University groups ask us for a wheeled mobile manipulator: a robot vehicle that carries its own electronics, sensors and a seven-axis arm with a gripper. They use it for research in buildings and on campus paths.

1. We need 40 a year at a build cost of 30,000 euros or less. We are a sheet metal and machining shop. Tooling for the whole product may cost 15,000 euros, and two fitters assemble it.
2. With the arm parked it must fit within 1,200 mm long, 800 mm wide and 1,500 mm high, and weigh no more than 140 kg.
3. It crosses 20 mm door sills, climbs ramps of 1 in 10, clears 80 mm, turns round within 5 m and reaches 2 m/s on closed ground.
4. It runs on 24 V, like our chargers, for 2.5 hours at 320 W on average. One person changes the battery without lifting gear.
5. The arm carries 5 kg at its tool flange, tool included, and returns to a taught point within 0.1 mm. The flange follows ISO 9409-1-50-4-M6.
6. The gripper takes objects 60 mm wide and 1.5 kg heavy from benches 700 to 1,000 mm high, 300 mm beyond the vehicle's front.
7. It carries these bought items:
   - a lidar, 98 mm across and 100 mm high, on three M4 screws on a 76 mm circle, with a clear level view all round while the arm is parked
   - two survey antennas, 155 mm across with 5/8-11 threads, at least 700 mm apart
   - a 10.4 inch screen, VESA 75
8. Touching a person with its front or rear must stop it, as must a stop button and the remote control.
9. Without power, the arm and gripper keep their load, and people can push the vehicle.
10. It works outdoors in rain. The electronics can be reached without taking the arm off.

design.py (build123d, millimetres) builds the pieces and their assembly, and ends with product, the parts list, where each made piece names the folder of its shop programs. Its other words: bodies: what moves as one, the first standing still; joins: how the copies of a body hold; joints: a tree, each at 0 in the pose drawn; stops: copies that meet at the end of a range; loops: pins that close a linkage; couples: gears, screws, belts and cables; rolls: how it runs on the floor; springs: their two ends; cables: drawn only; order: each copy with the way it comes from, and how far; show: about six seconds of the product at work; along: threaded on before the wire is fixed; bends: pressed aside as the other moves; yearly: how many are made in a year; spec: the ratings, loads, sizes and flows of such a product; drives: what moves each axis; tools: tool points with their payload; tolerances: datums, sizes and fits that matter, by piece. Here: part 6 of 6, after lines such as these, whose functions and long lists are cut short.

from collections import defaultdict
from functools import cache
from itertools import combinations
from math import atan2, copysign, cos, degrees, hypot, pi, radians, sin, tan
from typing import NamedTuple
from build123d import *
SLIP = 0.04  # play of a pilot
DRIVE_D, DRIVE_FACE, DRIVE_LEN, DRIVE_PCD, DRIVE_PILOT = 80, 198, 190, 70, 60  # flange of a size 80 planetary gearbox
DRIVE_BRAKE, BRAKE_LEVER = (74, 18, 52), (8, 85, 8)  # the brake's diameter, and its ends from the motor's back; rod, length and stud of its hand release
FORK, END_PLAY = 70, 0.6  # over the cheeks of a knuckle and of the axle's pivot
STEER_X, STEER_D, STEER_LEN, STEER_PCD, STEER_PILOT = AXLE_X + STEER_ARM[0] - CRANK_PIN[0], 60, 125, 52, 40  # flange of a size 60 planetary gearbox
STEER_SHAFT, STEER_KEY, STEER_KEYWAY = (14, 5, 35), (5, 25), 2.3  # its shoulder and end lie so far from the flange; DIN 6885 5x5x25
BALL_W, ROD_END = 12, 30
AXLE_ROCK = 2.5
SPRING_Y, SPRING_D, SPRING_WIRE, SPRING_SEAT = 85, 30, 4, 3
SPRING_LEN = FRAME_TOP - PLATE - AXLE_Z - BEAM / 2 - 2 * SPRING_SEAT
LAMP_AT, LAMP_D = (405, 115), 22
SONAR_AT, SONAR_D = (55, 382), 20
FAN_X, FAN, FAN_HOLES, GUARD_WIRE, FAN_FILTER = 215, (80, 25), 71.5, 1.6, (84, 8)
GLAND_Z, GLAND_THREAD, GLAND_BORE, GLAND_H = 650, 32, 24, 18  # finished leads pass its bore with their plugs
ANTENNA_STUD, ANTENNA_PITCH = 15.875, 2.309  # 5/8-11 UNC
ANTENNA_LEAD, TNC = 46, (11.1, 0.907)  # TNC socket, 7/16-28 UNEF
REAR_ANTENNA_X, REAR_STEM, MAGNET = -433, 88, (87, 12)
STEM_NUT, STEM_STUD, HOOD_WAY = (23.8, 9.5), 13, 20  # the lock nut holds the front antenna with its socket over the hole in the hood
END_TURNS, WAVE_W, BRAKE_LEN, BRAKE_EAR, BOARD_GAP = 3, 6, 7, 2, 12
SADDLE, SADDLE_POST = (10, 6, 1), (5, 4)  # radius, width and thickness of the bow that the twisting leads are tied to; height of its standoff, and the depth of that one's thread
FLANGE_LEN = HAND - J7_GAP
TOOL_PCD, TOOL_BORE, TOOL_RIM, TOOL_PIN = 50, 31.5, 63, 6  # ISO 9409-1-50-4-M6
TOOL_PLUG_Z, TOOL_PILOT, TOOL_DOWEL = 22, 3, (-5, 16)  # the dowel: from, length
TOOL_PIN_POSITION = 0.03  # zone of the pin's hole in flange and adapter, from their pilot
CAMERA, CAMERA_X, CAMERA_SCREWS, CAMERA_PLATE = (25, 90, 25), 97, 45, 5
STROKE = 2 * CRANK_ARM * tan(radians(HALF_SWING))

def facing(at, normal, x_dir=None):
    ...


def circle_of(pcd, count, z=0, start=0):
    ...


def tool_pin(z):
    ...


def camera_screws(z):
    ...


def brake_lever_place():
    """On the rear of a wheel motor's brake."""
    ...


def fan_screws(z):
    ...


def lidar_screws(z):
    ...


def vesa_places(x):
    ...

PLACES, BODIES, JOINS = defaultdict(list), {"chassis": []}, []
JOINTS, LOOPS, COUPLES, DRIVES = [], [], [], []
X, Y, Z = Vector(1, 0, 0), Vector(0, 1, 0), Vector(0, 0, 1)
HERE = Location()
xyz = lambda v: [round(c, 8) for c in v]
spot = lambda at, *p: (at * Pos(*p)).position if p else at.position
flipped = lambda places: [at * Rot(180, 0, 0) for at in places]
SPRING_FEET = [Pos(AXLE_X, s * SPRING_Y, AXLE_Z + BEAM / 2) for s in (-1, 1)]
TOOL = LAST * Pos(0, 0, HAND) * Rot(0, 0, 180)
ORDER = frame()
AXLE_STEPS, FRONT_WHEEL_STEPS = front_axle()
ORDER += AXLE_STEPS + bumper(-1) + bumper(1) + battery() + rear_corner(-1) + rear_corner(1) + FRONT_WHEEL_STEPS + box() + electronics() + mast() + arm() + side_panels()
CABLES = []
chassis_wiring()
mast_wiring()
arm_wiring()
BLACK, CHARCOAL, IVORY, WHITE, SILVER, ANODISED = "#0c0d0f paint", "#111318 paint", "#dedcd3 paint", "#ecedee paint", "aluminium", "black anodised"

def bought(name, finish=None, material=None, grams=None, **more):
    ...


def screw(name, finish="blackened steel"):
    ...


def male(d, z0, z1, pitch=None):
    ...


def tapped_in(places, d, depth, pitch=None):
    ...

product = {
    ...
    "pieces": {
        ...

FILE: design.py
        "Linear servo": bought("linear servo actuator with self-locking lead screw and position encoder, brushless motor 12 x 26, 24 V 10 W, 300 N, 12 mm stroke", "dark grey plastic", "aluminium", 75),
        "Linear servo rod": bought("linear servo actuator with self-locking lead screw and position encoder, brushless motor 12 x 26, 24 V 10 W, 300 N, 12 mm stroke", "steel", "stainless steel", 6, threads=[male(4, 0, 5)]),
        "Depth camera": bought("stereo depth camera, USB, 5 V 2 W, 90 x 25 x 25", "aluminium", "aluminium", 72, threads=tapped_in(camera_screws(CAMERA_PLATE), 3, 4)),
        "Tool plug": bought("M8 socket with angled plug, 6 pins, keyed", "nickel", "brass", 30, threads=[male(8, -8, 0, 1)]),
        "Arm power plug": bought("M12 socket with cable plug, L-coded, 16 A a pin: two pins for each pole, one for the stop wire", "nickel", "brass", 35, threads=[male(12, -13, 0, 1)]),
        "Arm network plug": bought("M12 socket with cable plug, X-coded, for Ethernet", "nickel", "brass", 30, threads=[male(12, -13, 0, 1)]),
        "Arm aerial": bought("angled stub aerial 2.4 GHz", "black plastic", "TPE", 8, threads=[male(8, -13, 0, 1)]),
        "Whip aerial": bought("angled whip aerial 2.4 GHz with panel socket", "black plastic", "TPE", 18, threads=[male(8, -9, 0, 1)]),
        "Arm controller": bought("embedded computer module with Ethernet, CAN and stop input, 24 V 5 W", "green plastic", "FR4", 45),
        "Tyre": bought("wheel 13x5.00-6, 320 +-3 across when inflated: pneumatic tyre on a steel rim with three bolts, 130 kg", "black rubber", "rubber NR", 2300),
        "Rim": bought("wheel 13x5.00-6, 320 +-3 across when inflated: pneumatic tyre on a steel rim with three bolts, 130 kg", BLACK, "steel", 1200),
        "Wheel gear motor": bought("brushless servo gear motor 80 mm, 24 V 350 W, planetary gearbox 20 to 1, 20 N m, encoder, brake 2.5 N m with latching hand release", BLACK, "aluminium, steel", 3600, threads=tapped_in(circle_of(DRIVE_PCD, 4, DRIVE_FACE) + [brake_lever_place()], 6, 10)),
        "Wheel gear motor output": bought("brushless servo gear motor 80 mm, 24 V 350 W, planetary gearbox 20 to 1, 20 N m, encoder, brake 2.5 N m with latching hand release", "steel", "alloy steel", 130),
        "Brake lever": bought("screw-in lever with knob for a hand release, M6, 85 long", "zinc steel", "steel", 45, threads=[male(6, -BRAKE_LEVER[2], 0)]),
        "Steering gear motor": bought("brushless servo gear motor 60 mm, 24 V 100 W, planetary gearbox 100 to 1, 25 N m, absolute encoder and CAN driver", BLACK, "aluminium, steel", 1400, threads=tapped_in(flipped(circle_of(STEER_PCD, 4, 0, 45)), 5, 10)),
        "Steering gear motor shaft": bought("brushless servo gear motor 60 mm, 24 V 100 W, planetary gearbox 100 to 1, 25 N m, absolute encoder and CAN driver", "steel", "alloy steel", 60, threads=tapped_in(flipped([Pos(0, 0, -STEER_SHAFT[2])]), 5, 12)),
        "Rod end": bought("female rod end M6 with wide ball, bore 6", "zinc steel", "steel", 22, threads=tapped_in([facing((0, ROD_END, 0), Y)], 6, 13)),
        "Rod end ball": bought("female rod end M6 with wide ball, bore 6", "steel", "bearing steel", 6),
        "Flanged bush": bought("flanged sintered bush 12 x 18 x 12, flange 24 x 3", "bronze", "sintered bronze", 16),
        "Shoulder screw": bought("shoulder screw ISO 7379 12 x 70, M10", "blackened steel", "alloy steel", 88, threads=[male(10, -FORK - 16, -FORK + 0.1)]),
        "Circlip": bought("bore circlip DIN 472 42 x 1.75", "blackened steel", "spring steel", 5, flexible=True),
        "Parallel key": bought("parallel key DIN 6885 6 x 6 x 25", "steel", "steel C45", 7),
        "Safety edge": bought("rubber safety edge with normally closed switch strip, self-adhesive, 784 long", "dark grey rubber", "rubber EPDM", 380),
        "Bumper cap": bought("end cap for a safety edge on its bar, 44 x 24", "black rubber", "rubber EPDM", 3),
        "Battery": bought("lithium battery pack 24 V 40 Ah with protection board, thermistor and SB50 plug", "aluminium", "aluminium case", 7800),
        "Battery plug": bought("lithium battery pack 24 V 40 Ah with protection board, thermistor and SB50 plug", "red plastic", "PC", 40),
        "Edge trim": bought("self-adhesive grommet strip for a 6 mm edge, 245 long", "black rubber", "rubber EPDM", 5),
        "Door pad": bought("self-adhesive foam pad 40 x 14 x 5", "black rubber", "foam", 1),
        "Rubber buffer": bought("rubber bump stop 20 x 15 with a stud M6 x 10", "black rubber", "rubber NR", 10, threads=[male(6, 0, 10)]),
        "Deck gasket": bought("self-adhesive closed-cell EPDM sponge strip 10 x 3, 2200 long", "black rubber", "foam", 10),
        "Boss seal": bought("self-adhesive closed-cell EPDM sponge washer 18 x 32 x 3", "black rubber", "foam", 0.3),
        "Sealing patch": bought("self-adhesive butyl sealing patch 20 x 1", "black rubber", "rubber IIR", 0.4),
        "Bonded seal M5 ring": bought("bonded seal M5, 5.7 x 9 x 1, nitrile", "zinc steel", "steel", 0.2),
        "Bonded seal M5 lip": bought("bonded seal M5, 5.7 x 9 x 1, nitrile", "black rubber", "rubber NBR", 0.02),
        "Bonded seal M6 ring": bought("bonded seal M6, 6.7 x 10 x 1, nitrile", "zinc steel", "steel", 0.2),
        "Bonded seal M6 lip": bought("bonded seal M6, 6.7 x 10 x 1, nitrile", "black rubber", "rubber NBR", 0.02),
        "Window seal": bought("self-adhesive soft EPDM sponge strip 15 x 25, 610 long", "black rubber", "foam", 25),
        "Deck collar": bought("cable duct collar for a 70 mm hole, 18 high, bedded in sealant", "black plastic", "PA6", 14),
        "Blind grommet": bought("closed sealing grommet for a hole of 8 in 1.5 mm sheet", "black rubber", "rubber EPDM", 0.3),
        "Wheel driver": bought("dual brushless servo driver 24 V 2 x 40 A peak, CAN, stop input, safe torque off, safely limited speed and direction, brake chopper, brake outputs with a feed of their own", "aluminium", "aluminium", 650),
        "Computer": bought("fanless navigation computer 12 V 35 W", "dark grey paint", "aluminium", 1400),
        "Router": bought("industrial router 12 V 6 W", BLACK, "aluminium", 350),
        "RTK receiver": bought("RTK receiver for two antennas, 12 V 3 W", "aluminium", "aluminium", 150),
        "Remote receiver": bought("receiver of the 2.4 GHz remote control, sold with its hand transmitter with stop and hold-to-run buttons: a fail-safe contact for each of the two, CAN, aerial socket, 24 V 1 W", BLACK, "aluminium", 60),
        "Inertial unit": bought("inertial unit, 9 axes, USB, 5 V 0.5 W", "red paint", "aluminium", 50),
        "Converter": bought("DC-DC converter 24 V to 12 V, 120 W", "aluminium", "aluminium", 290),
        "Main contactor": bought("DC contactor 80 A with mirror contact, coil 24 V 4 W", "black plastic", "PBT-GF30 V0", 200),
        "Rail contactor": bought("DC contactor 80 A with mirror contact, coil 24 V 4 W", "black plastic", "PBT-GF30 V0", 200),
        "Precharge resistor": bought("aluminium-clad resistor 1.5 ohms, 50 W", "aluminium", "aluminium", 35),
        "Precharge relay": bought("relay with force-guided contacts on a screw base, 1 NO 8 A, 20 A on closing, 1 NC, coil 24 V 0.7 W", "black plastic", "PBT-GF30 V0", 50),
        "Brake resistor": bought("aluminium-clad brake resistor 1.5 ohms, 100 W, 2 kJ at a time", "aluminium", "aluminium", 150),
        "Safety controller": bought("safety controller, PL d, 24 V 3 W: inputs for stop button, remote stop, remote hold-to-run, two edges, key switch, release button and mirror contacts; one output at once, one delayed, and outputs for speed and direction", "yellow plastic", "PC", 280),
        "Fuse holder": bought("bolt-down fuse holder with 60 A fuse", "black plastic", "PBT-GF30 V0", 60),
        "Fuse block": bought("blade fuse block with cover and return bar, six separate circuits: 3, 5, 7.5, 7.5, 15 and 20 A", "black plastic", "PBT-GF30 V0", 130),
        "Fan": bought("fan 80 x 25, 24 V 2 W", "black plastic", "PBT-GF30", 85, threads=tapped_in([Pos(-FAN_X, 0, 0) * at for at in fan_screws(FAN[1])], 4, FAN[1])),
        "Fan guard": bought("wire finger guard 80 mm", "nickel", "steel", 14),
        "Fan filter": bought("fan filter cassette 80 mm with mat, IP54", "black plastic", "ABS", 25),
        "Emergency stop button": bought("emergency stop switch with latching mushroom head, 2 NC, for a 22 mm hole", "red plastic", "PA6", 55, threads=[male(22, -16, 0, 1.5)]),
        "Main switch": bought("battery main switch 22 mm, 24 V 100 A", "black plastic", "PA6", 70, threads=[male(22, -16, 0, 1.5)]),
        "Speed key switch": bought("key switch 22 mm, 2 positions, maintained, 1 NO + 1 NC, IP65", "black plastic", "PA6", 65, threads=[male(22, -16, 0, 1.5)]),
        "Release button": bought("push button 22 mm, momentary, flush, 1 NO + 1 NC, IP65", "blue plastic", "PA6", 45, threads=[male(22, -16, 0, 1.5)]),
        "Charging socket": bought("circular charging socket GX20 with cap, 2 pins, 15 A", "nickel", "zinc", 30, threads=[male(20, -14, 0, 1)]),
        "Cable gland": bought("cable gland M32, low, bore 24, with slit insert for cables of 7.5, 5 and 4.5 with their plugs on", "black plastic", "PA6", 18, threads=[male(GLAND_THREAD, -10, 0, 1.5)]),
        "Cable gland insert": bought("cable gland M32, low, bore 24, with slit insert for cables of 7.5, 5 and 4.5 with their plugs on", "black rubber", "rubber EPDM", 7),
        "Ultrasonic probe": bought("ultrasonic range sensor M20, 24 V, RS485", IVORY, "ABS", 15, threads=[male(SONAR_D, -18, 0, 1)]),
        "Signal lamp": bought("LED signal lamp 22 mm, 24 V 0.5 W, smoked lens", "black plastic", "PC", 12, threads=[male(LAMP_D, -16, 0, 1.5)]),
        "Panel nut M32": bought("panel nut M32 x 1.5", "black plastic", "PA6", 6, threads=tapped_in([Pos(0, 0, 7)], GLAND_THREAD, 7, 1.5)),
        "Panel nut M22": bought("panel nut M22 x 1.5", "nickel", "brass", 9, threads=tapped_in([Pos(0, 0, 5)], 22, 5, 1.5)),
        "Panel nut M20": bought("panel nut M20 x 1", "nickel", "brass", 6, threads=tapped_in([Pos(0, 0, 4)], 20, 4, 1)),
        "Panel nut M8": bought("panel nut M8 x 1", "nickel", "brass", 1, threads=tapped_in([Pos(0, 0, 2.5)], 8, 2.5, 1)),
        "Lidar base": bought("lidar, 32 channels, 360 degrees, Ethernet, 12 V 12 W", "aluminium", "aluminium", 330, threads=tapped_in(lidar_screws(0), 4, 8)),
        "Lidar window": bought("lidar, 32 channels, 360 degrees, Ethernet, 12 V 12 W", "#08080c plastic", "PC", 560),
        "Lidar lid": bought("lidar, 32 channels, 360 degrees, Ethernet, 12 V 12 W", "aluminium", "aluminium", 110),
        "Antenna base": bought("GNSS survey antenna 155 mm, 5/8-11 mount, TNC socket", "#9aa0a4 paint", "aluminium", 250, threads=tapped_in(flipped([HERE]), ANTENNA_STUD, 14, ANTENNA_PITCH) + [{**male(TNC[0], 8, 16, TNC[1]), "from": [ANTENNA_LEAD, 0, 16], "to": [ANTENNA_LEAD, 0, 8]}]),
        "Antenna rim": bought("GNSS survey antenna 155 mm, 5/8-11 mount, TNC socket", "#d98a4a plastic", "TPE", 30),
        "Radome": bought("GNSS survey antenna 155 mm, 5/8-11 mount, TNC socket", "#d5d6d6 plastic", "ASA", 120),
        "Antenna plug": bought("TNC cable plug with boot", "black rubber", "brass", 18, threads=tapped_in([Pos(0, 0, 6)], TNC[0], 6, TNC[1])),
        "Magnetic base": bought("pot magnet 87 mm for antennas, M6", BLACK, "ferrite magnet", 280, threads=tapped_in([Pos(0, 0, MAGNET[1])], 6, 10)),
        "Screen": bought("touch screen 10.4 inch, VESA 75, 12 V 8 W", "#15171c plastic", "ABS, glass", 750, threads=tapped_in(vesa_places(0), 4, 7)),
        "Grommet edge": bought("sealing grommet for a hole of 8 in 1.5 mm sheet, one cable of 3", "black rubber", "rubber EPDM", 0.3),
        "Grommet lidar": bought("sealing grommet for a hole of 12 in 1.5 mm sheet, one cable of 6", "black rubber", "rubber EPDM", 0.5),
        "Grommet shelf": bought("sealing grommet for a hole of 12 in 1.5 mm sheet, one cable of 4", "black rubber", "rubber EPDM", 0.5),
        "Grommet screen": bought("sealing grommet for a hole of 16 in 1.5 mm sheet, one cable of 5", "black rubber", "rubber EPDM", 0.8),
        "Grommet mast": bought("sealing grommet for a hole of 16 in 1.5 mm sheet, one cable of 4", "black rubber", "rubber EPDM", 0.8),
        "Grommet steering": bought("sealing grommet for a hole of 16 in 1.5 mm sheet, two cables", "black rubber", "rubber EPDM", 0.8),
        "Grommet power": bought("sealing grommet for a hole of 56 in 1.5 mm sheet, six cables", "black rubber", "rubber EPDM", 7),
        "Grommet hood": bought("sealing grommet for a hole of 20 in 1.5 mm sheet, a plug of 10", "black rubber", "rubber EPDM", 1),
        "Wheel bolt with thread lock": bought("ISO4017 M8x16"),
        "Lock nut M10": bought("ISO7040 M10"),
        "Lock nut M12": bought("ISO7040 M12"),
        "Thin nut M6": bought("ISO4035 M6"),
        "Antenna lock nut": bought("jam nut 5/8-11 UNC", "stainless steel", "stainless steel", 22, threads=tapped_in([Pos(0, 0, STEM_NUT[1])], ANTENNA_STUD, STEM_NUT[1], ANTENNA_PITCH)),
        "Washer M12": bought("ISO7089 M12"),
        "Crank washer": bought("shaft end washer 5.5 x 22 x 3", "zinc steel", "steel", 8),
        "Axle washer": bought("shaft end washer 8.4 x 30 x 4", "zinc steel", "steel", 20),
        "Clinch nut M5": bought("CLINCH M5"),
        "Clinch nut M6": bought("CLINCH M6"),
        "Standoff M4x22": bought("STANDOFF M4x22"),
        "Standoff M4x25": bought("STANDOFF M4x25"),
        "Standoff M4x12": bought("STANDOFF M4x12"),
        "Spacer M2.5x12": bought("hexagon standoff M2.5 x 12, male and female", "nickel", "stainless steel", 1.3, threads=[male(2.5, -7, 0)] + tapped_in([Pos(0, 0, BOARD_GAP)], 2.5, 7)),
        "Spacer M2.5x5": bought("hexagon standoff M2.5 x 5, male and female", "nickel", "stainless steel", 0.6, threads=[male(2.5, -6, 0)] + tapped_in([Pos(0, 0, SADDLE_POST[0])], 2.5, SADDLE_POST[1])),
        "Spacer M3x10": bought("hexagon standoff M3 x 10, male and female", "nickel", "stainless steel", 2, threads=[male(3, -4, 0)] + tapped_in([Pos(0, 0, 10)], 3, 7)),
        "Spacer M4x10": bought("hexagon standoff M4 x 10, male and female", "nickel", "stainless steel", 2, threads=[male(4, -6, 0)] + tapped_in([Pos(0, 0, 10)], 4, 7)),
        "Dowel 3x8": bought("ISO2338 3x8"),
        "Dowel 3x14": bought("ISO2338 3x14"),
        "Dowel 3x16": bought("ISO2338 3x16"),
        "Dowel 3x24": bought("ISO2338 3x24"),
        "Dowel 4x20": bought("ISO2338 4x20"),
        "Diamond pin": bought("diamond locating pin 6 x 16, hardened, shank m6, head ground to 5.96", "steel", "bearing steel", 3),
        "Button screw M3x10 with thread lock": screw("ISO7380 M3x10", "stainless steel"),
        "Button screw M4x6 with thread lock": screw("ISO7380 M4x6", "stainless steel"),
        "Button screw M4x8 with nylon patch": screw("ISO7380 M4x8", "stainless steel"),
        "Button screw M4x10 with nylon patch": screw("ISO7380 M4x10", "stainless steel"),
        "Button screw M4x10 with thread lock": screw("ISO7380 M4x10", "stainless steel"),
        "Button screw M4x16 with nylon patch": screw("ISO7380 M4x16", "stainless steel"),
        "Button screw M5x8 with thread lock": screw("ISO7380 M5x8", "stainless steel"),
        "Button screw M5x12 with thread lock": screw("ISO7380 M5x12", "stainless steel"),
        "Button screw M6x12 with thread lock": screw("ISO7380 M6x12", "stainless steel"),
        "Button screw M6x25 with thread lock": screw("ISO7380 M6x25", "stainless steel"),
        "Cap screw M2.5x6 with thread lock": screw("ISO4762 M2.5x6"),
        "Cap screw M2.5x4 with thread lock": screw("ISO4762 M2.5x4"),
        "Cap screw M3x6 with thread lock": screw("ISO4762 M3x6"),
        "Cap screw M3x8 with thread lock": screw("ISO4762 M3x8"),
        "Cap screw M3x12 with thread lock": screw("ISO4762 M3x12"),
        "Cap screw M3x25 with thread lock": screw("ISO4762 M3x25"),
        "Cap screw M3x30 with thread lock": screw("ISO4762 M3x30"),
        "Cap screw M3x35 with thread lock": screw("ISO4762 M3x35"),
        "Cap screw M3x40 with thread lock": screw("ISO4762 M3x40"),
        "Cap screw M4x8 with nylon patch": screw("ISO4762 M4x8"),
        "Cap screw M4x10 with thread lock": screw("ISO4762 M4x10"),
        "Cap screw M4x12 with thread lock": screw("ISO4762 M4x12"),
        "Cap screw M4x14 with thread lock": screw("ISO4762 M4x14"),
        "Cap screw M4x30 with thread lock": screw("ISO4762 M4x30"),
        "Cap screw M4x40 with thread lock": screw("ISO4762 M4x40"),
        "Cap screw M6x16 with thread lock": screw("ISO4762 M6x16"),
        "Cap screw M6x20 with thread lock": screw("ISO4762 M6x20"),
        "Cap screw M6x70 with thread lock": screw("ISO4762 M6x70"),
        "Cap screw M8x20 with thread lock": screw("ISO4762 M8x20"),
        "Sunk screw M3x8 with thread lock": screw("ISO10642 M3x8"),
        "Sunk screw M4x16 with thread lock": screw("ISO10642 M4x16"),
        "Sunk screw M6x20 with thread lock": screw("ISO10642 M6x20"),
    },
    "bodies": BODIES,
    "joins": JOINS,
    "joints": JOINTS,
    "loops": LOOPS,
    "couples": COUPLES,
    "drives": DRIVES,
    "stops": [{"joint": "axle rock", "at": s * AXLE_ROCK, "between": ["Axle beam-1", f"Frame side-{n}"]} for s, n in ((-1, 1), (1, 2))],
    "bends": [[f"Rubber buffer-{n}", "Axle beam-1"] for n in (1, 2)],
    "springs": [{"copy": f"Axle spring-{n + 1}", "from": ["front axle", xyz(spot(at, 0, 0, SPRING_SEAT))], "to": ["chassis", xyz(spot(at, 0, 0, SPRING_SEAT + SPRING_LEN))]} for n, at in enumerate(SPRING_FEET)],
    "rolls": {"along": [1, 0, 0], "wheels": [[body, name] for body, names in BODIES.items() for name in names if name.startswith("Tyre-")]},
    # The arm is rated at its flange. The gripper, which presses with 40 N and holds 160 mm further out, takes 2 kg.
    "tools": [{"on": "Tool flange-1", "at": xyz(spot(TOOL)), "payload_kg": 5}],
    "tolerances": {
        "Tool flange": {"general": "ISO 2768-mK", "datums": [[0, TOOL_PCD / 2, FLANGE_LEN], [TOOL_BORE / 2, 0, FLANGE_LEN - TOOL_PILOT / 2]],
                        "features": [{"at": xyz(spot(tool_pin(FLANGE_LEN - 3))), "size": "H7", "position": TOOL_PIN_POSITION}]},
        "Gripper adapter": {"general": "ISO 2768-mK", "datums": [[0, TOOL_PCD / 2, CAMERA_PLATE], [(TOOL_BORE - SLIP) / 2, 0, -TOOL_PILOT / 2]],
                            "features": [{"at": xyz(spot(tool_pin(CAMERA_PLATE + 3))), "size": "H7", "position": TOOL_PIN_POSITION}]}},
    "cables": CABLES,
    "order": ORDER,
    "show": [
        {"move": {"roll": 400, "steering": 20}, "seconds": 1.2},
        {"move": {"roll": 600, "steering": 0, "J2": 60, "J4": -30}, "seconds": 1.0},
        {"move": {"J1": -80, "J2": 110, "J3": 20, "J4": -55, "J5": -25, "J6": -20, "J7": 90}, "seconds": 1.5},
        {"move": {"gripper": -0.8 * STROKE}, "seconds": 0.7},
        {"move": {"J1": 0, "J2": 65, "J3": 0, "J4": -25, "J5": 0, "J6": 5, "J7": 0}, "seconds": 1.5},
        {"move": {"gripper": 0}, "seconds": 0.6},
        {"move": {"J2": 0, "J4": 0, "J6": 0}, "seconds": 1.0}],
    "spec": {"grams": 110000, "size": [1082, 790, 1313], "volts": 24, "watts": 320, "run_hours": 2.5, "use": "vehicle, outdoor"},
}
